Householders with a porch or terrace want a one-person chair to sit in for an hour or two, gliding gently to and fro. The product is an Adirondack-style porch glider: an armchair with a raked, fanned back that glides fore and aft over a base which stands still on the floor.

The sitter pushes lightly with the feet. The chair must come back by itself and rest level, without a spring to look after. It stays outdoors all year, in sun, rain and frost, from -20 to +50 °C. Owners won't paint or oil it, and rain must not stand on the seat. It stands on any flat porch floor and is fixed to nothing.

Chairs are made to order in many two-colour combinations, so no colour is made in bulk.

| Need | Target or limit |
|---|---|
| Yearly number | 400 |
| Sitter | 136 kg (300 lb), anywhere on the seat, at either end of the glide, without tipping |
| Push down on one arm, when rising | 700 N |
| Push rearward on the back, at shoulder height | 330 N |
| Glide, measured at the seat | 150 mm or more |
| Highest point of the seat, at rest | 370 to 460 mm above the floor |
| Room between the arms | 440 mm or more |
| Floor room, glide included | 850 mm wide, 1,100 mm deep |
| Height, glide included | 1,200 mm at most |
| Floor clearance under moving parts, sitter aboard | 15 mm or more |
| Mass, for two people to carry | 40 kg at most |
| Works cost | €450 at most |
| Special tooling | €5,000 at most |

The designer's answer:

Sizes are in mm: x from the chair's middle, y rearward from the middle of the base, z up from the floor.

**1. What has to be carried**

The sitter weighs 136 × 9.81 = 1,335 N. About 35 kg of chair hangs with them, another 340 N, so each side of the base carries (1,335 + 340) / 2 = 840 N. Leaning back at the rear end of the glide loads the rear pivots most; I design for an estimated 910 N on each.

**2. Boards, because moulds don't pay**

Moulds for a seat and back would far exceed €5,000, and short colour runs suit them badly. Painted timber fails on upkeep. I take through-coloured HDPE boards, 19, 25 and 38 thick. Glue doesn't hold on HDPE, so everything is screwed or bolted. I allow 8.3 MPa in bending and take a modulus of 800 MPa. Both are for room temperature: at +50 °C HDPE is much softer and creeps, so stresses and sag must be worked out with the supplier's hot figures.

Solid stock board brings the chair to about 51 kg, over the limit. Foamed board at 0.7 g/cm³ would give about 38 kg, but also a weaker return. The solid board misses the limit, so the boards must be foamed after all, with strength, sag, return and tipping worked out anew. The bearer under the seat must stay solid: foam would bear 8.3 × 0.7 / 0.95 = 6.1 MPa at best, while its stop lugs see 7.3. The stretcher, at 4.6, stays solid for stiffness. Their 4.2 litres add 4.2 × 0.25 = 1 kg; at about 39 kg, the chair must be weighed.

**3. Hung from links, so that weight is the spring**

Rollers on a level track need a spring to return and collect grit. Four swinging links lift the chair whichever way it moves, and its weight brings it back.

Parallel links would need asin(88 / 170) = 31° each way for a 177 glide. I lean them inward at the bottom, so the chair also tilts and the seat travels further than the pivots: 177 against 124. The front links swing 21° forward and 25° rearward. The price is a softer return: an estimated 38 to 42 N holds the empty chair at 10°.

The front links lean 19° and the rear ones 10.5°. Their lines meet at y = -291 + 544 × tan 19° / (tan 19° + tan 10.5°) = 63, about where the chair's weight lies, so it rests level.

**4. A link squeezed between floor and seat**

The seat's height keeps the base down to 235, with the upper pivots at 220. With 170 links, the posts' feet pass 30.6 above the floor when their links hang plumb, and about 27 under the rated sitter. Links of 190 would leave only 27 - 20 = 7. Pivots at 205 would leave 27 - 15 = 12, short of the target. Shaving the feet would cure only this, not the gap between chair and base, which would be 18 - 4 = 14 under load, against the 25 that ISO 13854 gives for fingers. With the pivots, cross rails and battens 15 higher in the same base sides, the gap is 14 + 15 = 29. That leaves 235 - 220 - 4 = 11 of board over the upper holes, to be proved in the load test. Foamed board gives more, so the gap must be measured with the rated sitter aboard.

**5. Layers of 38 across the chair**

Base side, link gap and post follow one another outward, each 38 wide. The seat rail lies above the gap and the stile above the base side, so they bolt face to face. The posts end at x = 328 and the armrests at about 367, for 735 overall.

The links are 4 mm stainless 304, joggled by 25.8. A straight strap would sit in mid-gap on longer spacers, and its bolt ends would reach 26.4 + 12.9 = 39 into a gap of 38. The joggle tilts the bearings, hence two rows of balls and a flange. The 8 mm shoulder bolts see 910 × 19 = 17.3 Nm, about 350 MPa against 600 for A4-80.

**6. Stops away from the pivots**

Two lugs under the seat, each 38 wide, straddle the rear cross rail and land flat on it, lapping it by 35. A let-go from the rear stop is estimated at 1.2 kN. In the 45 thick lug that is 1,200 × 77.5 / 12,825 = 7.3 MPa, with a brief, higher peak at the root. A let-go from the front stop may hit harder, so both lugs need a test. The boards bend and cushion the blow. The lugs close on the rail with no room for fingers, so they still need a guard.

**7. Feet that allow for leaning back**

The front feet reach 330 forward, the rear ones 390 back. At the rear stop a leaning sitter's weight falls an estimated 157 inside the heels; equal feet would leave 97. A let-go from the front stop may still lift the toes, so the rear feet must reach further, by a length to be worked out from that blow.

**8. A seat that doesn't sag**

Six plain slats, two at the nose and a curved rear one lie on the seat rails. If four slats share the sitter, each carries 334 N. Over the 504 between the rails a 50 × 19 slat would sag 24. A centre bearer cuts the clear span to 233 and the sag to about 1.2.

The bearer lies on a stretcher and hooks over the lower back rail. With the whole sitter perched on the seat's front ridge, 108 ahead of the stretcher, the bearer levers 1,335 × 534 / 426 = 1,670 N onto it. That is 1,670 × 504 / 4 = 210 Nm, or 4.6 MPa at 85 deep. At its notch just behind the stretcher the bearer is only about 55 deep, and 138 Nm gives 7.2 MPa; the notch's own peak has yet to be worked out.

**9. Arm, post and stile as a triangle**

Seven tapered slats form a hollow, fanned back on two rails, leaning 16° and reaching 1,067. Each stile is bolted to the seat rail and, higher up, to the armrest's tail. Without the tail, the seat joint alone would hold the back.

The armrest sits on a cleat across both posts, so no screw shows on top. A wedge on the front post holds up its outer edge. The armrests stay 496 apart.

**Making 400 a year**

- Base sides, seat rails, stretcher, bearer and back rails: routed from 38 board. Inside corners keep a cutter's radius, and pivot holes are cut with the outline.
- Posts: mitred from 38 × 89 lumber, feet routed.
- Cross rails, battens, plain slats, cleats: cut off from strip and drilled in jigs, so one section each.
- Nose slats and stiles: cut from bevelled strip. Brackets: sawn as wedges.
- Armrests, back slats, rear seat slat: routed and rounded over.
- Links: laser cut and bent, eyes reamed afterwards in a jig so that all four match.

**Bought**

- Eight sealed, flanged, double-row bearings, 8 × 22; eight shoulder bolts.
- Eight M6 carriage bolts, two connector bolts, 92 countersunk screws, lock nuts and washers, all stainless.

**Order of assembly**

1. Screw base sides to cross rails; add the battens and the upper pivot bolts.
2. Press bearings into links. Build each arm frame with its two links on the posts.
3. Hang the arm frames on the base and fit the nuts.
4. Build the back, then add bearer, stretcher, seat rails and seat slats.
5. Lower seat and back in from the rear, lugs astride the rear cross rail.
6. Bolt the posts to the seat rails and the armrest tails to the stiles.

**Check against the brief**

| Target | Verdict |
|---|---|
| 400 a year | Not shown until the hours per chair are worked out; the processes suit it: stock boards, jigs, no moulds |
| 136 kg, no tipping | Missed when let go from the front stop: the toes may lift until the rear feet reach further. The rest is to be tested. On the front edge at the front stop, 1,335 N × 67 mm = 89 Nm stands against an estimated 150 Nm, or about 150 × 39 / 51 = 115 Nm with foamed board |
| 700 N on an arm | To be tested; 350 N on each screw through the wedge's slope |
| 330 N on the back | To be tested; about 3 MPa in the top rail |
| Glide 150 | Met, 177 |
| Seat height | Met, 431 |
| Between arms 440 | Met, 496 |
| Floor room | Met, 735 × 965 |
| Height 1,200 | Met, 1,102 at the front stop |
| Floor clearance 15, loaded | Met, about 27; 30.6 empty |
| Mass 40 kg | Missed, about 51 kg |
| Works cost | Not costed; parts and labour must be priced before release. Served by few board thicknesses, sawn strip and one link for four places |
| Tooling | Not costed; jigs and no moulds, with quotes for the jigs still to be had |
| Self-return, level rest | To be tested |
| Weather and drainage | To be tested; plastic and stainless throughout, with gaps of about 3 mm or more between seat slats and 2 at the steep nose mitre |

Other weak spots:

- Only 11 of board lies over the upper pivot holes.
- The bearings' static rating has little in hand at the rear stop and needs the supplier's sheet.
- The links are narrowest at their eyes, and the pivot holes bear hardest at their mouths; the load test must cover both. If the washers take nothing, a mouth sees about 3 + 18 = 21 MPa, far over 8.3, so steel plates or flanged sleeves must spread the load.
- The front armrest screw needs an offset driver.

The model that follows doesn't yet have rear feet that reach beyond 390, the foamed board, a guard at the lugs, or plates or sleeves at the pivot holes. All must be in before release: without them the chair can tip, prove too heavy for two, trap fingers or crush its pivot holes.

design.py (build123d, millimetres) builds the pieces and their assembly, and ends with product, the parts list, where each made piece names the folder of its shop programs.

FILE: design.py
"""Adirondack glider chair in plastic lumber: a rigid chair hung from a low base on four steel links."""
from math import acos, atan2, cos, degrees, radians, sin, tan

from build123d import *


THICK, THIN, EDGE_R = 38, 19, 3
INSIDE_R = 10  # inside corners that the router leaves

# Across the chair, from its middle
BASE_X = 214  # inner face of base side and stile
RAIL_X = BASE_X + THICK  # inner face of the seat rail
POST_X = RAIL_X + THICK  # inner face of the posts
OUT_X = POST_X + THICK

# Base
BASE_L, BASE_H, HEAD_Y, HEAD_R, WAIST_ANGLE = 660, 235, 291, 43, 16
FOOT_L, ARCH_H, ARCH_FLAT = 141, 48, 160
REAR_FOOT_OUT = 60  # the rear feet reach further than the front ones, so that a sitter who leans back doesn't tip it
CROSS_Y, CROSS_Z, CROSS_H, CROSS_SCREW_PITCH = 191, 134, 136, 47
BATTEN_L, BATTEN_H, BATTEN_Z = 296, 70, 132
BATTEN_SCREW_AT, BATTEN_SINK = ((-100, 18), (0, -18), (100, 18)), 4  # from its middle; the heads lie deep, for a longer bite

# Linkage
PIVOT_Z, LINK_L = 220, 170
FRONT_PIVOT_Y, FRONT_LINK_LEAN = -HEAD_Y, 19
REAR_PIVOT_Y, REAR_LINK_LEAN = 253, -10.5  # steeper than the front links, so that the chair hangs level
FORWARD, REARWARD = -21, 25  # swing of the front links from stop to stop
LINK_W, LINK_T, LINK_TAB, LINK_BEND_R = 38, 4, 27, 6
BEARING_BORE, BEARING_D, BEARING_SEAT, FLANGE_D, FLANGE_W = 8, 22, 5, 27, 7
LINK_EYE, EYE_LIMITS = BEARING_D - 0.02, [-0.008, 0.013]  # 22 N7, a press fit for an 8 x 22 glider bearing
RING_D, RING_PROUD = 13, 1.5  # the inner ring stands out on both faces, and is its own spacer
RACE_D, RACE_W = 18, 9
RING_L = BEARING_SEAT + FLANGE_W + 2 * RING_PROUD
SHOULDER_D, SHOULDER_L, PIVOT_THREAD = BEARING_BORE - 0.03, 55, 11  # the shoulder ends just inside the ring, which the nut clamps
PIVOT_HOLE, PIVOT_HEAD_H, PIVOT_AF, WASHER_T = 8.1, 5.3, 13, 1.6
STRAP_AT = WASHER_T + RING_PROUD + BEARING_SEAT - LINK_T / 2  # from the board that carries the bolt
LINK_OFFSET = POST_X - RAIL_X - 2 * STRAP_AT

# Posts and arms
POST_W, POST_FOOT, FRONT_LEAN, REAR_LEAN = 89, 19, 11.5, 9.5
FRONT_BOLTS = [(-23, 259), (23, 314)]  # across and up the post, from its pivot
ARM_Z, ARM_SLOPE, ARM_T = 560, 2.3, 25  # post tops, over the middle of the base
CLEAT_Y, CLEAT_L = -209, 394
CLEAT_SCREW_PITCH, ARM_SCREW_Y = 40, (-194, -60, 0, 60)
TAIL_X, TAIL_END, TAIL_BOLT_Y = 304, 274, 253
ARM_OUTLINE = [(RAIL_X, TAIL_END, 6), (RAIL_X, 200, 200), (275, 50, 600), (246, -185, 250), (254, -243, 16), (306, -269, 100),
               (360, -243, 16), (368, -20, 2000), (365, 150, 130), (TAIL_X, 220, 16), (TAIL_X, TAIL_END, 6)]  # x, y, corner radius
BRACKET_W, BRACKET_OUT, BRACKET_TOE, BRACKET_UP = 42, 31, 6, 422
BRACKET_SCREW_UP = (465, 491)
FACE_SCREW_UP, FACE_SCREW_PITCH = 50, 20  # up the bracket's slope

# Seat
SLAT_W, SLAT_PITCH, SLAT_L = 50, 56, 2 * POST_X - 2
NOSE_Y, NOSE_Z, NOSE_FACET, NOSE_ANGLE, NOSE_GAP = -310, 357, 45, 36, 2
SLAT_SLOPES = (19, -7, -15, -15, -13, -8, -4)  # from the nose to the rear slat
REAR_SLAT_W, REAR_SLAT_CURVE = 128, 464  # at its middle; length of the curved edge
RAIL_CHIN, RAIL_SLOPE, RAIL_TAIL = (-270, 292), 3.3, -263  # tail: its top, along the back
HEEL_Y, HEEL_UP = 130, -370  # the rail's heel is cut away to clear the base

# Under the seat
STRETCHER_Y, STRETCHER_TOP, STRETCHER_SCREW_PITCH = -176, 345, 24  # it passes between the nuts of the front bolts
STRETCHER_BELLY = ((190, 58), (70, 85))  # from the middle, and its depth there
BEARER_Z, BEARER_KNEE_Y, BEARER_SCREW_DOWN = 277, 0, (34, 54)
STOP_W, STOP_LAP, STOP_ROOM = 45, 35, 60  # each stop laps the rear cross rail, and leaves a hand's room above it
HOOK_Y, HOOK_SCREW_Y, HOOK_SCREW_PITCH, BEARER_CLEAR = 30, 48, 18, 7

# Back; its own axes run across, rearward and up the slats, from the face of the centre slat midway between the rails
BACK_Y, BACK_Z, BACK_LEAN, BACK_R = 270, 652, 16, 545
BACK_PITCH, BACK_GAP, BACK_FAN = 73, 9.5, 1.75
BACK_FOOT, BACK_TOP, ARCH_R = -318, 432, 328
BACK_RAIL_UP, STILE_REAR, STILE_FOOT = 260, 40, -385
OUTER_TOP_SCREW, OUTER_MID_SCREW = -18, 10  # off the outer slats' centre lines
REAR_BOLTS_UP = (-360, -302)
BACK_RAIL_REAR, TOP_SCREW_Y, LOW_SCREW_Y = 66, (5, 26), (11, 28)
FACET = BACK_PITCH / BACK_R  # radians from slat to slat
APEX = BACK_PITCH / radians(BACK_FAN)  # the slats fan from a point so far down

SLAT_SCREW, SHORT_SCREW, LONG_SCREW = (4, 40), (5, 50), (5, 70)  # diameter and length
PILOT, PILOT_EXTRA, SCREW_PLAY = {4: 3, 5: 3.5}, 1, 0.5
BOLT_D, BOLT_SHANK, BOLT_HOLE, TAIL_HOLE = 6, 5.35, 6.5, 7  # the nut draws the square neck of a DIN 603 M6 into its round hole
FRONT_BOLT, REAR_BOLT, TAIL_BOLT = (90, 18), (130, 24), (100, 30)  # length and thread

LOW, HIGH = (Align.CENTER, Align.CENTER, Align.MIN), (Align.CENTER, Align.CENTER, Align.MAX)
OUTWARD, INWARD = Rot(0, 90, 0), Rot(0, -90, 0)  # a fastener's head faces +x, or -x


def both(places):
    """The places on the right-hand side, then their mirror images."""
    def flip(v):
        return -v.X, v.Y, v.Z
    return [*places, *(Plane(flip(p.origin), flip(p.x_dir), flip(p.z_dir)).location for p in map(Plane, places))]


def yz(place):
    return place.position.Y, place.position.Z


def back_slat_place(k):
    """Slat k, from -3 to 3: turned round the hollow of the back, then fanned in its own plane."""
    hollow = Pos(0, -BACK_R, 0) * Rot(0, 0, -degrees(k * FACET)) * Pos(0, BACK_R, 0)
    return BACK * hollow * Pos(-k * BACK_PITCH, 0, 0) * fan(k)


def fan(k):
    return Pos(0, 0, -APEX) * Rot(0, k * BACK_FAN, 0) * Pos(0, 0, APEX)


def on_slat(k, across, level):
    """The place on slat k's face at that level of the back; z points out of the face."""
    up = (level + APEX + across * sin(radians(k * BACK_FAN))) / cos(radians(k * BACK_FAN)) - APEX
    return BACK_SLATS[k] * Pos(across, 0, up) * Rot(90, 0, 0)


def half_width(level):
    return (BACK_PITCH * (1 + level / APEX) - BACK_GAP) / 2


def behind_outer_slat(x):
    """How far rearward the outer slat's rear face lies at x."""
    return (BACK_R + THIN - x * sin(3 * FACET)) / cos(3 * FACET) - BACK_R


def hang(y, lean):
    """The lower pivot, as y and z, of a link that hangs at y and leans so far rearward."""
    return y + LINK_L * sin(radians(lean)), PIVOT_Z - LINK_L * cos(radians(lean))


def glided(swing):
    """Where the chair has gone when the front links have swung so far rearward."""
    front, drawn = Vector(hang(FRONT_PIVOT_Y, FRONT_LINK_LEAN + swing)), Vector(REAR_HANG) - Vector(FRONT_HANG)
    reach = Vector(REAR_PIVOT_Y, PIVOT_Z) - front
    opening = acos((reach.length**2 + drawn.length**2 - LINK_L**2) / (2 * reach.length * drawn.length))
    return Pos(0, front.X, front.Y) * Rot(reach.get_angle(drawn) - degrees(opening), 0, 0) * Pos(0, *FRONT_HANG).inverse()


def post_length(lean, y, z):
    """From a post's pivot up its centre line to the cleat."""
    return (ARM_Z - z - y * tan(radians(ARM_SLOPE))) * cos(radians(ARM_SLOPE)) / cos(radians(lean - ARM_SLOPE))


# Where the pieces of the right-hand side and of the middle lie
BASE_SIDE = Pos(BASE_X + THICK / 2, 0, 0)
BATTEN = Pos(RAIL_X + THIN / 2, 0, BATTEN_Z)
CROSS_RAILS = [Pos(0, y, CROSS_Z) for y in (-CROSS_Y, CROSS_Y)]
SEAT_RAIL = Pos(RAIL_X + THICK / 2, 0, 0)
STRETCHER = Pos(0, STRETCHER_Y, STRETCHER_TOP)
FRONT_HANG, REAR_HANG = hang(FRONT_PIVOT_Y, FRONT_LINK_LEAN), hang(REAR_PIVOT_Y, REAR_LINK_LEAN)
FRONT_POST = Pos(POST_X + THICK / 2, *FRONT_HANG) * Rot(-FRONT_LEAN, 0, 0)
REAR_POST = Pos(POST_X + THICK / 2, *REAR_HANG) * Rot(REAR_LEAN, 0, 0)
FRONT_POST_L, REAR_POST_L = post_length(FRONT_LEAN, *FRONT_HANG), post_length(-REAR_LEAN, *REAR_HANG)
FRONT_MITRE, REAR_MITRE = FRONT_LEAN - ARM_SLOPE, -REAR_LEAN - ARM_SLOPE
BRACKET = FRONT_POST * Pos(THICK / 2, 0, BRACKET_UP)
BRACKET_L = FRONT_POST_L + THIN / cos(radians(FRONT_MITRE)) - BRACKET_UP
BRACKET_SLOPE = degrees(atan2(BRACKET_OUT - BRACKET_TOE, BRACKET_L))
ARM = Pos(0, 0, ARM_Z) * Rot(-ARM_SLOPE, 0, 0)
CLEAT = ARM * Pos(POST_X + THICK / 2, 0, THIN / 2)
ARMREST = ARM * Pos(0, 0, THIN)
BACK = Pos(0, BACK_Y, BACK_Z) * Rot(-BACK_LEAN, 0, 0)
STILE = BACK * Pos(BASE_X + THICK / 2, 0, 0)
TOP_RAIL, LOW_RAIL = BACK * Pos(0, 0, BACK_RAIL_UP), BACK * Pos(0, 0, -BACK_RAIL_UP)
BACK_SLATS = {k: back_slat_place(k) for k in range(-3, 4)}
NOSE = Pos(0, NOSE_Y, NOSE_Z)
NOSE_SLATS = [NOSE * Rot(90, 0, 180), NOSE * Rot(90 - NOSE_ANGLE, 0, 0)]
CORNERS = [NOSE_SLATS[1] * Pos(0, NOSE_FACET, 0)]  # of the flats that the slats lie on
for slope in SLAT_SLOPES:
    CORNERS.append(Pos(CORNERS[-1].position) * Rot(slope, 0, 0) * Pos(0, SLAT_PITCH, 0))
*SEAT_SLATS, REAR_SLAT = [corner * Pos(0, -SLAT_PITCH / 2, 0) for corner in CORNERS[1:]]
NOSE_MID = NOSE_GAP / 2 - THIN * tan(radians(NOSE_ANGLE / 2)) + SLAT_W / 2  # middle of a nose slat's face

# Screws and bolts of the right-hand side, each at its head
CROSS_SCREWS = [rail * Pos(RAIL_X, 0, k * CROSS_SCREW_PITCH) * OUTWARD for rail in CROSS_RAILS for k in (-1, 0, 1)]
BATTEN_SCREWS = [Pos(BASE_X + BATTEN_SINK, y, BATTEN_Z + z) * INWARD for y, z in BATTEN_SCREW_AT]
SEAT_SCREWS = [Pos(RAIL_X + THICK / 2, 0, 0) * slat * Pos(0, 0, THIN)
               for slat in [*(nose * Pos(0, NOSE_MID, 0) for nose in NOSE_SLATS), *SEAT_SLATS, REAR_SLAT]]
STRETCHER_SCREWS = [STRETCHER * Pos(POST_X, 0, (k * STRETCHER_SCREW_PITCH - STRETCHER_BELLY[0][1]) / 2) * OUTWARD for k in (-1, 1)]
CLEAT_SCREWS = [Pos(top.position) * Rot(-ARM_SLOPE, 0, 0) * Pos(0, k * CLEAT_SCREW_PITCH / 2, THIN)
                for top in (FRONT_POST * Pos(0, 0, FRONT_POST_L), REAR_POST * Pos(0, 0, REAR_POST_L)) for k in (-1, 1)]
ARM_SCREWS = [CLEAT * Pos(0, y, -THIN / 2) * Rot(180, 0, 0) for y in ARM_SCREW_Y]  # the front one takes an offset driver
BRACKET_SCREWS = [FRONT_POST * Pos(-THICK / 2, 0, up) * INWARD for up in BRACKET_SCREW_UP]
FACE_SCREWS = [BRACKET * Pos(BRACKET_TOE, 0, 0) * Rot(0, BRACKET_SLOPE, 0) * Pos(0, k * FACE_SCREW_PITCH / 2, FACE_SCREW_UP) * OUTWARD for k in (-1, 1)]
TOP_RAIL_SCREWS = [STILE * Pos(0, y, BACK_RAIL_UP + THICK / 2) for y in TOP_SCREW_Y]
LOW_RAIL_SCREWS = [LOW_RAIL * Pos(RAIL_X, y, 0) * OUTWARD for y in LOW_SCREW_Y]
FRONT_BOLT_AT = [FRONT_POST * Pos(THICK / 2, y, z) * OUTWARD for y, z in FRONT_BOLTS]
REAR_BOLT_AT = [Pos(OUT_X, *yz(BACK * Pos(0, 0, up))) * Rot(REAR_LEAN, 0, 0) * OUTWARD for up in REAR_BOLTS_UP]
TAIL_BOLT_AT = [ARMREST * Pos(TAIL_X, TAIL_BOLT_Y, ARM_T / 2) * OUTWARD]
# Screws of the back slats and of the bearer
TOP_SLAT_SCREWS = {k: on_slat(k, OUTER_TOP_SCREW * int(k / 3), BACK_RAIL_UP) for k in BACK_SLATS}
LOW_SLAT_SCREWS = {k: on_slat(k, 0, -BACK_RAIL_UP) for k in BACK_SLATS}
MID_SLAT_SCREWS = {k: on_slat(k, OUTER_MID_SCREW * k / 3, 0) for k in (3, -3)}
BEARER_SCREWS = [STRETCHER * Pos(0, -THICK / 2, -down) * Rot(90, 0, 0) for down in BEARER_SCREW_DOWN]
HOOK_SCREWS = both([LOW_RAIL * Pos(HOOK_SCREW_PITCH / 2, HOOK_SCREW_Y, THICK / 2 + THICK)])


def countersinks(place, screws, size, grip, sink=0):
    """Clearance holes with countersinks, in the piece that lies at place."""
    with Locations(*(place.inverse() * screw * Pos(0, 0, sink) for screw in screws)):
        CounterSinkHole((size[0] + SCREW_PLAY) / 2, size[0] + sink, grip + SCREW_PLAY, 90)


def pilots(place, screws, size, extra=PILOT_EXTRA):
    with Locations(*(place.inverse() * screw for screw in screws)):
        Cylinder(PILOT[size[0]] / 2, size[1] + extra, align=HIGH, mode=Mode.SUBTRACT)


def bolt_holes(place, bolts, d=BOLT_HOLE):
    with Locations(*(place.inverse() * bolt for bolt in bolts)):
        Cylinder(d / 2, REAR_BOLT[0], align=HIGH, mode=Mode.SUBTRACT)


def round_over(board, axis):
    """Rounds the outline on both faces of a routed board."""
    faces = board.faces().sort_by(axis)
    fillet(faces[0].outer_wire().edges() + faces[-1].outer_wire().edges(), EDGE_R)


def handed(part, hand):
    return part if hand > 0 else mirror(part, Plane.YZ)


def make_base_side(hand):
    with BuildPart() as side:
        with BuildSketch(Plane.YZ):
            with BuildLine():
                for way, out, waist_angle in ((-1, 0, WAIST_ANGLE), (1, REAR_FOOT_OUT, 0)):
                    ear = CenterArc((way * HEAD_Y, BASE_H - HEAD_R), HEAD_R, 90, -way * (90 + waist_angle))
                    waist = TangentArc(ear @ 1, (way * BASE_L / 2 + out, 0), tangent=ear % 1)
                    foot = Line(waist @ 1, (way * (BASE_L / 2 - FOOT_L), 0))
                    TangentArc((way * ARCH_FLAT / 2, ARCH_H), foot @ 1, tangent=(way, 0))
                Line((-HEAD_Y, BASE_H), (HEAD_Y, BASE_H))
                Line((-ARCH_FLAT / 2, ARCH_H), (ARCH_FLAT / 2, ARCH_H))
            make_face()
        extrude(amount=THICK / 2, both=True)
        round_over(side, Axis.X)
        with Locations(*(Pos(0, y, PIVOT_Z) * OUTWARD for y in (FRONT_PIVOT_Y, REAR_PIVOT_Y))):
            Hole(PIVOT_HOLE / 2)
        countersinks(BASE_SIDE, CROSS_SCREWS, LONG_SCREW, THICK)
        countersinks(BASE_SIDE, BATTEN_SCREWS, SHORT_SCREW, THICK, BATTEN_SINK)
    return handed(side.part, hand)


def make_cross_rail():
    with BuildPart() as rail:
        with BuildSketch(Plane.YZ):
            RectangleRounded(THICK, CROSS_H, EDGE_R)
        extrude(amount=BASE_X, both=True)
        pilots(CROSS_RAILS[0], both(CROSS_SCREWS[:3]), LONG_SCREW)
    return rail.part


def make_batten():
    """Dresses the base between the posts, and carries no load."""
    with BuildPart() as batten:
        with BuildSketch(Plane.XZ):
            RectangleRounded(THIN, BATTEN_H, EDGE_R)
        extrude(amount=BATTEN_L / 2, both=True)
        pilots(BATTEN, BATTEN_SCREWS, SHORT_SCREW, extra=0)  # close under the outer face: only the drill's point passes the screw's tip
    return batten.part


def make_link():
    """From the upper pivot along x; z points away from the base."""
    with BuildPart() as link:
        with BuildSketch(Plane.XZ):
            with BuildLine():
                path = FilletPolyline((-LINK_W, 0), (LINK_TAB, 0), (LINK_L - LINK_TAB, LINK_OFFSET), (LINK_L + LINK_W, LINK_OFFSET),
                                      radius=LINK_BEND_R + LINK_T / 2)
            trace(path, LINK_T)
        extrude(amount=LINK_W, both=True)
        with BuildSketch():
            with Locations((LINK_L / 2, 0)):
                SlotCenterToCenter(LINK_L, LINK_W)
                with GridLocations(LINK_L, 0, 2, 1):
                    Circle(LINK_EYE / 2, mode=Mode.SUBTRACT)
        extrude(amount=LINK_L, both=True, mode=Mode.INTERSECT)
    return link.part


def post(length, mitre):
    """Up z from its pivot, with a round foot and a mitred top."""
    rise = POST_W / 2 * tan(radians(mitre))
    with BuildPart() as board:
        with BuildSketch(Plane.YZ):
            with BuildLine():
                sides = Polyline((POST_W / 2, 0), (POST_W / 2, length + rise), (-POST_W / 2, length - rise), (-POST_W / 2, 0))
                ThreePointArc(sides @ 1, (0, -POST_FOOT), sides @ 0)
            make_face()
        extrude(amount=THICK / 2, both=True)
        fillet(board.edges().filter_by(Axis.X, reverse=True).sort_by(Axis.Z)[:-2], EDGE_R)
        with Locations(OUTWARD):
            Hole(PIVOT_HOLE / 2)
    return board.part


def make_front_post(hand):
    with BuildPart() as board:
        add(post(FRONT_POST_L, FRONT_MITRE))
        bolt_holes(FRONT_POST, FRONT_BOLT_AT)
        pilots(FRONT_POST, CLEAT_SCREWS[:2], SHORT_SCREW)
        pilots(FRONT_POST, FACE_SCREWS, SHORT_SCREW)
        countersinks(FRONT_POST, BRACKET_SCREWS, SHORT_SCREW, THICK)
    return handed(board.part, hand)


def make_rear_post(hand):
    with BuildPart() as board:
        add(post(REAR_POST_L, REAR_MITRE))
        bolt_holes(REAR_POST, REAR_BOLT_AT)
        pilots(REAR_POST, CLEAT_SCREWS[2:], SHORT_SCREW)
    return handed(board.part, hand)


def make_arm_bracket(hand):
    with BuildPart() as bracket:
        with BuildSketch(Plane.XZ):
            Polygon((0, 0), (BRACKET_TOE, 0), (2 * BRACKET_OUT - BRACKET_TOE, 2 * BRACKET_L), (0, 2 * BRACKET_L), align=None)
        extrude(amount=BRACKET_W / 2, both=True)
        split(bisect_by=Plane(BRACKET.inverse() * ARMREST), keep=Keep.BOTTOM)
        across = bracket.faces().sort_by(Axis.X)[-1].edges().sort_by(Axis.Y)
        fillet([across[0], across[-1]], EDGE_R)
        countersinks(BRACKET, FACE_SCREWS, SHORT_SCREW, BRACKET_OUT)
        pilots(BRACKET, BRACKET_SCREWS, SHORT_SCREW, extra=0)  # close under the slope: only the drill's point passes the screw's tip
    return handed(bracket.part, hand)


def make_arm_cleat():
    with BuildPart() as cleat:
        with BuildSketch(Plane.XZ.offset(-CLEAT_Y)):
            Rectangle(THICK, THIN)
        extrude(amount=-CLEAT_L)
        countersinks(CLEAT, CLEAT_SCREWS, SHORT_SCREW, THIN)
        countersinks(CLEAT, ARM_SCREWS, SLAT_SCREW, THIN)
    return cleat.part


def make_armrest(hand):
    with BuildPart() as arm:
        with BuildSketch():
            with BuildLine():
                FilletPolyline(*(corner[:2] for corner in ARM_OUTLINE), radius=[corner[2] for corner in ARM_OUTLINE], close=True)
            make_face()
        extrude(amount=ARM_T, dir=(0, 0, 1))
        round_over(arm, Axis.Z)
        pilots(ARMREST, ARM_SCREWS, SLAT_SCREW)
        bolt_holes(ARMREST, TAIL_BOLT_AT, TAIL_HOLE)
    return handed(arm.part, hand)


def meet(line, back_y):
    """Where the y axis of a place meets the plane so far rearward in the back."""
    point = Axis(line.position, Plane(line).y_dir).intersect(Plane(BACK * Pos(0, back_y, 0) * Rot(90, 0, 0)))
    return point.Y, point.Z

def make_seat_rail(hand):
    front, slope = behind_outer_slat(RAIL_X), Rot(-RAIL_SLOPE, 0, 0)
    tail, heel = Pos((BACK * Pos(0, front, RAIL_TAIL)).position), Pos(0, *RAIL_CHIN) * slope * Pos(0, HEEL_Y - RAIL_CHIN[0], 0)
    with BuildPart() as rail:
        with BuildSketch(Plane.YZ) as outline:
            Polygon(yz(heel), yz(BACK * Pos(0, STILE_REAR, HEEL_UP)), meet(tail * slope, STILE_REAR), yz(tail), meet(CORNERS[-1], front),
                    *map(yz, CORNERS[-2::-1]), yz(NOSE), (NOSE_Y, NOSE_Z - NOSE_FACET), RAIL_CHIN, align=None)
            fillet(outline.vertices().sort_by_distance(meet(CORNERS[-1], front))[0], INSIDE_R)
        extrude(amount=THICK / 2, both=True)
        bolt_holes(SEAT_RAIL, FRONT_BOLT_AT + REAR_BOLT_AT)
        countersinks(SEAT_RAIL, STRETCHER_SCREWS, LONG_SCREW, THICK)
        pilots(SEAT_RAIL, SEAT_SCREWS, SLAT_SCREW)
    return handed(rail.part, hand)

def make_stretcher():
    """Keeps the seat rails apart and carries the bearer; deep in the middle, shallow where it passes over the base."""
    under = [(x, -depth) for x, depth in ((RAIL_X, STRETCHER_BELLY[0][1]), *STRETCHER_BELLY)]
    with BuildPart() as stretcher:
        with BuildSketch(Plane.XZ) as outline:
            Polygon((-RAIL_X, 0), *((-x, z) for x, z in under), *under[::-1], (RAIL_X, 0), align=None)
            fillet(outline.vertices().filter_by_position(Axis.X, -BASE_X, BASE_X), 6 * INSIDE_R)
        extrude(amount=THICK / 2, both=True)
        countersinks(STRETCHER, BEARER_SCREWS, LONG_SCREW, THICK)
        pilots(STRETCHER, both(STRETCHER_SCREWS), LONG_SCREW)
    return stretcher.part


def stop(swing, way):
    """The root and the tip's two corners of the stop that lies flat on the rear cross rail at that swing; way: -1 before the rail, 1 behind it."""
    edge = glided(swing).inverse() * CROSS_RAILS[1] * Pos(0, way * THICK / 2, CROSS_H / 2)
    return [yz(edge * Pos(0, y, z)) for y, z in ((0, STOP_ROOM), (0, -STOP_LAP), (way * STOP_W, -STOP_LAP))]


def make_seat_bearer():
    """Halves the span of the slats. It lies on the stretcher and hooks over the lower back rail; its two stops straddle the rear cross rail."""
    shoulder, knee = STRETCHER_Y + THICK / 2, (BEARER_KNEE_Y, BEARER_Z)
    ledge, spine = THICK / 2 - BACK_RAIL_UP, BACK_RAIL_REAR + INSIDE_R
    hook = [yz(BACK * Pos(0, y, z)) for y, z in ((spine + STOP_W, ledge + THICK), (HOOK_Y, ledge + THICK), (HOOK_Y, ledge),
                                                 (spine, ledge), (spine, BACK_FOOT - BEARER_CLEAR))]
    before, behind = stop(REARWARD, -1), stop(FORWARD, 1)
    with BuildPart() as bearer:
        with BuildSketch(Plane.YZ) as outline:
            with BuildLine():
                edge = Polyline((shoulder, STRETCHER_TOP - 2 * INSIDE_R), (shoulder, BEARER_Z), knee, *before[::-1], *behind, *hook,
                                yz(REAR_SLAT * Pos(0, REAR_SLAT_W - SLAT_W, 0)), *map(yz, CORNERS[-2::-1]), yz(NOSE),
                                (NOSE_Y, STRETCHER_TOP), (shoulder, STRETCHER_TOP))
                TangentArc(edge @ 1, edge @ 0, tangent=edge % 1)  # relief for the stretcher's corner
            make_face()
            fillet([outline.vertices().sort_by_distance(corner)[0] for corner in (knee, before[0], behind[0], *hook[-2:])], INSIDE_R)
        extrude(amount=THICK / 2, both=True)
        pilots(Location(), BEARER_SCREWS, LONG_SCREW)
        countersinks(Location(), HOOK_SCREWS, LONG_SCREW, THICK)
    return bearer.part


def make_seat_slat():
    with BuildPart() as slat:
        with BuildSketch(Plane.YZ):
            RectangleRounded(SLAT_W, THIN, EDGE_R, align=LOW[1:])
        extrude(amount=SLAT_L / 2, both=True)
        countersinks(SEAT_SLATS[0], both(SEAT_SCREWS[2:3]), SLAT_SCREW, THIN)
    return slat.part


def make_nose_slat():
    """One edge is bevelled, so that the two at the nose meet in a mitre."""
    near, far = NOSE_MID - SLAT_W / 2, NOSE_MID + SLAT_W / 2
    with BuildPart() as slat:
        with BuildSketch(Plane.YZ) as section:
            Polygon((NOSE_GAP / 2, 0), (far, 0), (far, THIN), (near, THIN), align=None)
            fillet(section.vertices().group_by(Axis.Y)[-1], EDGE_R)
        extrude(amount=SLAT_L / 2, both=True)
        countersinks(NOSE_SLATS[1], both(SEAT_SCREWS[1:2]), SLAT_SCREW, THIN)
    return slat.part


def make_rear_seat_slat():
    end, edge = SLAT_L / 2, SLAT_W / 2
    with BuildPart() as slat:
        with BuildSketch() as outline:
            with BuildLine():
                sides = Polyline((-REAR_SLAT_CURVE / 2, edge), (-end, edge), (-end, -edge), (end, -edge), (end, edge), (REAR_SLAT_CURVE / 2, edge))
                ThreePointArc(sides @ 1, (0, REAR_SLAT_W - edge), sides @ 0)
            make_face()
            fillet(outline.vertices().filter_by_position(Axis.X, 1 - end, end - 1), 2 * INSIDE_R)
        extrude(amount=THIN, dir=(0, 0, 1))
        round_over(slat, Axis.Z)
        countersinks(REAR_SLAT, both(SEAT_SCREWS[-1:]), SLAT_SCREW, THIN)
    return slat.part


def make_stile(hand):
    """Its front edge is bevelled to lie flat behind the outer slat."""
    with BuildPart() as stile:
        with BuildSketch(Plane.XY.offset(STILE_FOOT)):
            Polygon((-THICK / 2, behind_outer_slat(BASE_X)), (THICK / 2, behind_outer_slat(RAIL_X)),
                    (THICK / 2, STILE_REAR), (-THICK / 2, STILE_REAR), align=None)
        extrude(amount=BACK_RAIL_UP - THICK / 2 - STILE_FOOT)
        bolt_holes(STILE, REAR_BOLT_AT)
        bolt_holes(STILE, TAIL_BOLT_AT, TAIL_HOLE)
        countersinks(STILE, LOW_RAIL_SCREWS, LONG_SCREW, THICK)
        pilots(STILE, TOP_RAIL_SCREWS, LONG_SCREW)
        pilots(STILE, [MID_SLAT_SCREWS[3]], SLAT_SCREW)
    return handed(stile.part, hand)


def back_rail(level, end):
    """Hollow in front, with a flat for each slat."""
    edges = [(BACK.inverse() * on_slat(k, side * half_width(level), level) * Pos(0, 0, -THIN)).position for k in BACK_SLATS for side in (-1, 1)]
    with BuildPart() as rail:
        with BuildSketch():
            with BuildLine():
                front = FilletPolyline((-end, behind_outer_slat(end)), *((p.X, p.Y) for p in edges[1:-1]), (end, behind_outer_slat(end)), radius=INSIDE_R)
                rear = ThreePointArc((-end, STILE_REAR), (0, BACK_RAIL_REAR), (end, STILE_REAR))
                Line(front @ 0, rear @ 0)
                Line(front @ 1, rear @ 1)
            make_face()
        extrude(amount=THICK / 2, both=True)
    return rail.part


def make_top_back_rail():
    with BuildPart() as rail:
        add(back_rail(BACK_RAIL_UP, RAIL_X))
        countersinks(TOP_RAIL, both(TOP_RAIL_SCREWS), LONG_SCREW, THICK)
        pilots(TOP_RAIL, TOP_SLAT_SCREWS.values(), SLAT_SCREW)
    return rail.part


def make_lower_back_rail():
    """Takes the lower row of screws; white like the slats."""
    with BuildPart() as rail:
        add(back_rail(-BACK_RAIL_UP, BASE_X))
        pilots(LOW_RAIL, both(LOW_RAIL_SCREWS) + HOOK_SCREWS, LONG_SCREW)
        pilots(LOW_RAIL, LOW_SLAT_SCREWS.values(), SLAT_SCREW)
    return rail.part


def make_back_slat(k):
    """k counts from the centre slat, negative to the left; all tops lie on one arch."""
    arch = (fan(-k) * Pos(0, 0, BACK_TOP - ARCH_R)).position
    with BuildPart() as slat:
        with BuildSketch(Plane.XZ) as outline:
            with Locations((arch.X, arch.Z)):
                Circle(ARCH_R)
                Rectangle(2 * ARCH_R, APEX, align=HIGH[1:])
            Polygon(*((side * half_width(z), z) for side, z in ((-1, BACK_FOOT), (1, BACK_FOOT), (1, APEX), (-1, APEX))), align=None, mode=Mode.INTERSECT)
            fillet(outline.vertices().sort_by(Axis.Y)[-2:], EDGE_R + 1)
        extrude(amount=THIN, dir=(0, 1, 0))
        round_over(slat, Axis.Y)
        countersinks(BACK_SLATS[k], [row[k] for row in (TOP_SLAT_SCREWS, MID_SLAT_SCREWS, LOW_SLAT_SCREWS) if k in row], SLAT_SCREW, THIN)
    return slat.part


# Bought parts
def make_screw(d, length):
    with BuildPart() as screw:
        with BuildSketch(Plane.XZ):
            Polygon((0, 0), (0, -length), (d / 2, 1.2 * d - length), (d / 2, -d / 2), (d, 0), align=None)
        revolve(axis=Axis.Z)
        Box(0.7 * d, 0.7 * d, d / 2, align=HIGH, mode=Mode.SUBTRACT)  # square drive
    return screw.part


def make_ring(bore, outside, length, edge=0.3):
    with BuildPart() as ring:
        Cylinder(outside / 2, length, align=LOW)
        chamfer(ring.edges().filter_by(GeomType.CIRCLE), edge)
        Hole(bore / 2)
    return ring.part


def make_bearing_inner_ring():
    with BuildPart() as ring:
        add(make_ring(BEARING_BORE, RING_D, RING_L))
        with Locations((0, 0, RING_L / 2)):
            Cylinder(RACE_D / 2, RACE_W)
        Hole(BEARING_BORE / 2)
    return ring.part


def make_bearing_outer_ring(gap=0.1):
    """With its seals. The flange lies on the strap, and takes the pull that the link's offset gives."""
    with BuildPart() as ring:
        add(make_ring(RING_D + gap, BEARING_D, BEARING_SEAT + FLANGE_W))
        with Locations((0, 0, BEARING_SEAT)):
            add(make_ring(RING_D + gap, FLANGE_D, FLANGE_W))
        with Locations((0, 0, (BEARING_SEAT + FLANGE_W) / 2)):
            Cylinder((RACE_D + gap) / 2, RACE_W + gap, mode=Mode.SUBTRACT)
    return ring.part


def make_lock_nut(flats=10, height=5.2, overall=7):
    with BuildPart() as nut:
        with BuildSketch():
            RegularPolygon(flats / 2, 6, major_radius=False, rotation=30)
        extrude(amount=height)
        Cylinder(0.47 * flats, overall, align=LOW)
        Hole(BOLT_D / 2)
    return nut.part


def make_pivot_bolt():
    with BuildPart() as bolt:
        with BuildSketch():
            RegularPolygon(PIVOT_AF / 2, 6, major_radius=False)
        extrude(amount=PIVOT_HEAD_H)
        Cylinder(SHOULDER_D / 2, SHOULDER_L, align=HIGH)
        Cylinder(BOLT_D / 2, SHOULDER_L + PIVOT_THREAD, align=HIGH)
    return bolt.part


def shank(length, thread):
    Cylinder(BOLT_SHANK / 2, length, align=HIGH)
    with Locations((0, 0, -length)):
        Cylinder(BOLT_D / 2, thread, align=LOW)


def make_carriage_bolt(length, thread, head=16, height=3.5, neck=4):
    dome = (head**2 / 4 + height**2) / (2 * height)
    with BuildPart() as bolt:
        with Locations((0, 0, height - dome)):
            Sphere(dome)
        split(bisect_by=Plane.XY)
        Box(BOLT_D, BOLT_D, neck, align=HIGH)
        shank(length, thread)
    return bolt.part


def make_arm_bolt(head=14.5, height=2, key=4):
    with BuildPart() as bolt:
        Cylinder(head / 2, height, align=LOW)
        chamfer(bolt.edges().sort_by(Axis.Z)[-1], height / 2)
        shank(*TAIL_BOLT)
        with BuildSketch(Plane.XY.offset(height)):
            RegularPolygon(key / 2, 6, major_radius=False)
        extrude(amount=-height, mode=Mode.SUBTRACT)
    return bolt.part


if __name__ == "__main__":
    TURNED = Rot(0, 0, 180)
    # Links: right front, right rear, left front, left rear. Pivots: upper and lower of each; z points from the board to the nut
    links = [Pos(hand * (RAIL_X + STRAP_AT), y, PIVOT_Z) * Rot(lean, 0, 0) * facing for hand, facing in ((1, OUTWARD), (-1, TURNED * OUTWARD))
             for y, lean in ((FRONT_PIVOT_Y, FRONT_LINK_LEAN), (REAR_PIVOT_Y, REAR_LINK_LEAN))]
    pivots = [Pos(p.position) * Rot(0, 90 * round(Plane(p).z_dir.X), 0) * Pos(0, 0, -STRAP_AT)
              for link in links for p in (link, link * Pos(LINK_L, 0, LINK_OFFSET) * Rot(180, 0, 0))]
    seats = [pivot * Pos(0, 0, WASHER_T) for pivot in pivots]
    heads = [pivot * Pos(0, 0, -THICK - WASHER_T) * Rot(180, 0, 0) for pivot in pivots]
    bolted = [(FRONT_BOLT_AT, 2 * THICK), (REAR_BOLT_AT, 3 * THICK), (TAIL_BOLT_AT, TAIL_X - BASE_X)]
    nut_seats = [bolt * Pos(0, 0, -grip) * Rot(180, 0, 0) for bolts, grip in bolted for bolt in both(bolts)]

    def left(place):
        return Pos(-2 * place.position.X, 0, 0) * place

    cross_rail, batten, link = make_cross_rail(), make_batten(), make_link()
    cleat, seat_slat, nose_slat = make_arm_cleat(), make_seat_slat(), make_nose_slat()
    slat_screw, short_screw, long_screw = (make_screw(*size) for size in (SLAT_SCREW, SHORT_SCREW, LONG_SCREW))
    front_bolt, rear_bolt, arm_bolt = make_carriage_bolt(*FRONT_BOLT), make_carriage_bolt(*REAR_BOLT), make_arm_bolt()
    washer, pivot_washer, nut_washer = make_ring(6.4, 18, WASHER_T), make_ring(8.4, 21, WASHER_T), make_ring(6.4, 12, WASHER_T)
    pivot_bolt, nut = make_pivot_bolt(), make_lock_nut()
    inner_ring, outer_ring = make_bearing_inner_ring(), make_bearing_outer_ring()

    assembly = Compound(children=[
        BASE_SIDE * make_base_side(1),  # Right base side-1
        left(BASE_SIDE) * make_base_side(-1),  # Left base side-1
        *[place * cross_rail for place in CROSS_RAILS],  # Cross rail
        *[place * batten for place in (BATTEN, TURNED * BATTEN)],  # Batten
        *[place * long_screw for place in both(CROSS_SCREWS)],  # Base screw
        *[place * short_screw for place in both(BATTEN_SCREWS)],  # Batten screw
        *[place * link for place in links],  # Link
        *[place * Pos(0, 0, RING_PROUD) * outer_ring for place in seats],  # Bearing outer ring
        *[place * inner_ring for place in seats],  # Bearing inner ring
        *[place * pivot_bolt for place in heads],  # Pivot bolt
        *[place * Pos(0, 0, z) * pivot_washer for z in (-THICK - WASHER_T, 0) for place in pivots],  # Pivot washer
        *[place * Pos(0, 0, RING_L) * nut_washer for place in seats],  # Nut washer
        *[place * Pos(0, 0, RING_L + WASHER_T) * nut for place in seats],  # Pivot nut
        FRONT_POST * make_front_post(1),  # Right front post-1
        left(FRONT_POST) * make_front_post(-1),  # Left front post-1
        REAR_POST * make_rear_post(1),  # Right rear post-1
        left(REAR_POST) * make_rear_post(-1),  # Left rear post-1
        BRACKET * make_arm_bracket(1),  # Right arm bracket-1
        left(BRACKET) * make_arm_bracket(-1),  # Left arm bracket-1
        *[place * cleat for place in (CLEAT, left(CLEAT))],  # Arm cleat
        ARMREST * make_armrest(1),  # Right armrest-1
        ARMREST * make_armrest(-1),  # Left armrest-1
        *[place * short_screw for place in both(CLEAT_SCREWS)],  # Cleat screw
        *[place * short_screw for place in both(BRACKET_SCREWS + FACE_SCREWS)],  # Bracket screw
        *[place * slat_screw for place in both(ARM_SCREWS)],  # Armrest screw
        SEAT_RAIL * make_seat_rail(1),  # Right seat rail-1
        left(SEAT_RAIL) * make_seat_rail(-1),  # Left seat rail-1
        STRETCHER * make_stretcher(),  # Stretcher-1
        make_seat_bearer(),  # Seat bearer-1
        *[place * nose_slat for place in NOSE_SLATS],  # Nose slat
        *[place * seat_slat for place in SEAT_SLATS],  # Seat slat
        REAR_SLAT * make_rear_seat_slat(),  # Rear seat slat-1
        *[place * long_screw for place in both(STRETCHER_SCREWS)],  # Stretcher screw
        *[place * long_screw for place in HOOK_SCREWS + BEARER_SCREWS],  # Bearer screw
        *[place * slat_screw for place in both(SEAT_SCREWS)],  # Seat screw
        STILE * make_stile(1),  # Right stile-1
        left(STILE) * make_stile(-1),  # Left stile-1
        TOP_RAIL * make_top_back_rail(),  # Top back rail-1
        LOW_RAIL * make_lower_back_rail(),  # Lower back rail-1
        BACK_SLATS[-3] * make_back_slat(-3),  # Left outer back slat-1
        BACK_SLATS[-2] * make_back_slat(-2),  # Left middle back slat-1
        BACK_SLATS[-1] * make_back_slat(-1),  # Left inner back slat-1
        BACK_SLATS[0] * make_back_slat(0),  # Centre back slat-1
        BACK_SLATS[1] * make_back_slat(1),  # Right inner back slat-1
        BACK_SLATS[2] * make_back_slat(2),  # Right middle back slat-1
        BACK_SLATS[3] * make_back_slat(3),  # Right outer back slat-1
        *[place * long_screw for place in both(LOW_RAIL_SCREWS) + both(TOP_RAIL_SCREWS)],  # Rail screw
        *[place * slat_screw for row in (TOP_SLAT_SCREWS, MID_SLAT_SCREWS, LOW_SLAT_SCREWS) for place in row.values()],  # Back screw
        *[place * front_bolt for place in both(FRONT_BOLT_AT)],  # Front bolt
        *[place * rear_bolt for place in both(REAR_BOLT_AT)],  # Rear bolt
        *[place * arm_bolt for place in both(TAIL_BOLT_AT)],  # Arm bolt
        *[place * washer for place in nut_seats],  # Washer
        *[place * Pos(0, 0, WASHER_T) * nut for place in nut_seats],  # Nut
    ])

    TAN, WHITE, STEEL = "#a0916c plastic", "white plastic", "stainless steel 304"
    tan_boards = ["Cross rail", "Batten", "Stretcher", "Seat bearer", "Top back rail",
                  *(f"{hand} {piece}" for hand in ("Right", "Left") for piece in ("base side", "front post", "rear post", "arm bracket", "seat rail", "stile"))]
    white_boards = ["Arm cleat", "Nose slat", "Seat slat", "Rear seat slat", "Lower back rail", "Centre back slat",
                    *(f"{hand} {piece}" for hand in ("Right", "Left") for piece in ("armrest", "inner back slat", "middle back slat", "outer back slat"))]

    def made(names, material, finish):
        return {name: {"folder": name.lower().replace(" ", "_"), "material": material, "finish": finish} for name in names}

    def bought(name, **more):
        return {"bought": name, "material": STEEL, "finish": "stainless steel", **more}

    def screws(size, *names):
        return {name: bought("WOOD %dx%d" % size) for name in names}

    def threaded(length, thread):
        return [{"male": True, "d": BOLT_D, "pitch": 1, "from": [0, 0, -length], "to": [0, 0, thread - length]}]

    def bolt(name, length, thread):
        return bought(f"{name} M{BOLT_D} x {length}, stainless A2", threads=threaded(length, thread))

    def copies(name, *numbers):
        return [f"{name}-{n}" for n in numbers]

    def run(name, first, last):
        return copies(name, *range(first, last + 1))

    def put(names, way, travel=150):
        return {"put": names, "from": list(way), "travel": travel}

    def drive(name, places, first=1, travel=75):
        """Each goes in along its own axis."""
        return [put([f"{name}-{n}"], Plane(place).z_dir, travel) for n, place in enumerate(places, first)]

    def way(k):
        return Plane(pivots[k - 1]).z_dir

    def bolt_steps(k):
        """A pivot bolt goes through its board, and takes the second washer."""
        return [{"group": f"bolt {k}", "steps": [{"put": [f"Pivot bolt-{k}"]}, put([f"Pivot washer-{k}"], way(k), 75)]},
                put([f"@bolt {k}"], -way(k), 75), put([f"Pivot washer-{k + 8}"], way(k), 30)]

    def nut_steps(k):
        return [put([f"{name}-{k}"], way(k), 15) for name in ("Nut washer", "Pivot nut")]

    def link_steps(n):
        """On the bench, a link takes its bearings and goes on the bolt in its post."""
        bearings = [put([f"Bearing outer ring-{k}", f"Bearing inner ring-{k}"], way(k), 20) for k in (2 * n - 1, 2 * n)]
        return [*bolt_steps(2 * n), {"group": f"link {n}", "steps": [{"put": [f"Link-{n}"]}, *bearings]}, put([f"@link {n}"], way(2 * n), 30), *nut_steps(2 * n)]

    def arm_steps(n, hand):
        """An arm frame is built with its two links, and then hung on the bolts in the base."""
        out, up, four = (3 - 2 * n, 0, 0), Plane(ARM).z_dir, slice(4 * n - 4, 4 * n)
        frame = [{"put": [f"Arm cleat-{n}"]}, put([f"{hand} front post-1", f"{hand} rear post-1"], -up),
                 *drive("Cleat screw", both(CLEAT_SCREWS)[four], 4 * n - 3),
                 put([f"{hand} armrest-1"], up), *drive("Armrest screw", both(ARM_SCREWS)[four], 4 * n - 3, 45),
                 put([f"{hand} arm bracket-1"], out), *drive("Bracket screw", both(BRACKET_SCREWS + FACE_SCREWS)[four], 4 * n - 3),
                 *link_steps(2 * n - 1), *link_steps(2 * n)]
        return [{"group": f"{hand} arm", "steps": frame}, put([f"@{hand} arm"], out), *nut_steps(4 * n - 3), *nut_steps(4 * n - 1)]

    def from_below(name):
        """The front bolts are reached under the nose, one on each side of the stretcher."""
        return [{"put": [f"{name}-{n}"], "path": [list(Plane(seat).z_dir * 60), [0, 30 * (-1)**n, -100], [0, -300, 0]]} for n, seat in enumerate(nut_seats[:4], 1)]

    back_slats = ["Left outer", "Left middle", "Left inner", "Centre", "Right inner", "Right middle", "Right outer"]
    RIGHT, LEFT = (1, 0, 0), (-1, 0, 0)
    seat_steps = [
        {"put": ["Lower back rail-1"]}, put(["Right stile-1"], RIGHT), put(["Left stile-1"], LEFT), put(["Top back rail-1"], Plane(BACK).z_dir),
        *drive("Rail screw", both(LOW_RAIL_SCREWS) + both(TOP_RAIL_SCREWS)),
        put([f"{name} back slat-1" for name in back_slats], -Plane(BACK).y_dir),
        *drive("Back screw", [place for row in (TOP_SLAT_SCREWS, MID_SLAT_SCREWS, LOW_SLAT_SCREWS) for place in row.values()]),
        put(["Seat bearer-1"], Plane(BACK).y_dir, 700), *drive("Bearer screw", HOOK_SCREWS),
        put(["Stretcher-1"], (0, -1, 0), 200), *drive("Bearer screw", BEARER_SCREWS, 3),
        put(["Right seat rail-1"], RIGHT), put(["Left seat rail-1"], LEFT), *drive("Stretcher screw", both(STRETCHER_SCREWS)),
        put(["Rear seat slat-1", *run("Seat slat", 1, 6)], (0, 0, 1), 750), put(run("Nose slat", 1, 2), (0, -1, 0)), *drive("Seat screw", both(SEAT_SCREWS))]
    chair_steps = [
        *arm_steps(1, "Right"), *arm_steps(2, "Left"),
        {"group": "seat", "steps": seat_steps}, {"put": ["@seat"], "path": [[0, 0, STOP_ROOM], [0, 800, 0]]},
        *drive("Front bolt", both(FRONT_BOLT_AT), 1, 140), *drive("Rear bolt", both(REAR_BOLT_AT), 1, 140), *drive("Arm bolt", both(TAIL_BOLT_AT), 1, 140),
        *from_below("Washer"), *from_below("Nut"), *drive("Washer", nut_seats[4:], 5, 20), *drive("Nut", nut_seats[4:], 5, 20)]

    def placed(steps):
        return [name for step in steps for name in (step["put"] if "put" in step else placed(step["steps"])) if name[0] != "@"]

    LINKS = ["right front link", "right rear link", "left front link", "left rear link"]
    on_base = [f"{name}-{k}" for name in ("Bearing inner ring", "Nut washer", "Pivot nut") for k in (1, 3, 5, 7)]
    on_links = run("Link", 1, 4) + run("Bearing outer ring", 1, 8)

    def pin(k):
        return {"at": list(seats[k - 1].position), "axis": [1, 0, 0]}

    product = {
        "name": "Adirondack glider chair",
        "yearly": 400,
        "pieces": {
            **made(tan_boards, "HDPE", TAN), **made(white_boards, "HDPE", WHITE), **made(["Link"], STEEL, "stainless steel"),
            **{f"Bearing {ring} ring": bought(f"flanged double-row ball bearing for gliders, {BEARING_BORE} x {BEARING_D}, C3, sealed, extended inner ring", material="stainless steel 420")
               for ring in ("outer", "inner")},
            "Pivot bolt": bought(f"hexagon shoulder bolt {BEARING_BORE} x {SHOULDER_L}, M{BOLT_D}, stainless A4-80", material="stainless steel 316",
                                 threads=threaded(SHOULDER_L + PIVOT_THREAD, PIVOT_THREAD)),
            "Pivot washer": bought("flat washer M8, 21 x 1.6, BS 4320 form C, stainless A2"),
            "Nut washer": bought("ISO7089 M6"), "Pivot nut": bought("ISO7040 M6"),
            "Front bolt": bolt("carriage bolt DIN 603", *FRONT_BOLT), "Rear bolt": bolt("carriage bolt DIN 603", *REAR_BOLT),
            "Arm bolt": bolt("furniture connector bolt", *TAIL_BOLT),
            "Washer": bought("large washer ISO7093 M6, 18 x 1.6, stainless A2"), "Nut": bought("ISO7040 M6"),
            **screws(SLAT_SCREW, "Seat screw", "Back screw", "Armrest screw"),
            **screws(SHORT_SCREW, "Batten screw", "Cleat screw", "Bracket screw"),
            **screws(LONG_SCREW, "Base screw", "Stretcher screw", "Bearer screw", "Rail screw")},
        "bodies": {
            "base": ["Right base side-1", "Left base side-1"],
            "chair": [name for name in placed(chair_steps) if name not in on_base + on_links],
            **{name: [f"Link-{n}", *run("Bearing outer ring", 2 * n - 1, 2 * n)] for n, name in enumerate(LINKS, 1)}},
        "joins": [[f"Bearing outer ring-{k}", f"Link-{(k + 1) // 2}", "press"] for k in range(1, 9)],
        "tolerances": {"Link": {"datums": [[0, FLANGE_D / 2, LINK_T / 2], [0, 0, 0]],
                                "features": [{"at": eye, "size": EYE_LIMITS} for eye in ([0, 0, 0], [LINK_L, 0, LINK_OFFSET])]}},
        "joints": [
            # the sitter's feet move it, and its weight brings it back
            {"name": "glide", "type": "hinge", "on": "base", "moves": LINKS[0], **pin(1), "range": [FORWARD, REARWARD], "holds_by": "hand"},
            # these have no range of their own: they don't turn all round, but follow the glide through the loops
            {"name": "hang", "type": "hinge", "on": LINKS[0], "moves": "chair", **pin(2)},
            *({"name": f"{LINKS[n]} swing", "type": "hinge", "on": "base", "moves": LINKS[n], **pin(2 * n + 1)} for n in (1, 2, 3))],
        "loops": [{"between": [LINKS[n], "chair"], **pin(2 * n + 2)} for n in (1, 2, 3)],
        "stops": [{"joint": "glide", "at": angle, "between": ["Seat bearer-1", "Cross rail-2"]} for angle in (FORWARD, REARWARD)],
        "order": [
            {"put": ["Right base side-1"]}, put(run("Cross rail", 1, 2), LEFT), put(["Left base side-1"], LEFT), *drive("Base screw", both(CROSS_SCREWS)),
            put(["Batten-1"], RIGHT), put(["Batten-2"], LEFT), *drive("Batten screw", both(BATTEN_SCREWS)),
            *(step for k in (1, 3, 5, 7) for step in bolt_steps(k)), *chair_steps],
        "show": [{"move": {"glide": angle}, "seconds": seconds} for angle, seconds in ((20, 0.8), (-17, 1.3), (20, 1.3), (-17, 1.3), (0, 0.9))],
        "carries": [{"on": run("Seat slat", 1, 6) + ["Rear seat slat-1"], "newtons": 1335}],
        "spec": {"size": [735, 744, 1067], "loads": [
            {"on": "Right armrest-1", "newtons": 700, "way": [0, 0, -1], "at": list((ARMREST * Pos(TAIL_X, -150, ARM_T)).position)},
            {"on": "Centre back slat-1", "newtons": 330, "way": list(Plane(BACK).y_dir), "at": list(TOP_SLAT_SCREWS[0].position)}]},
    }
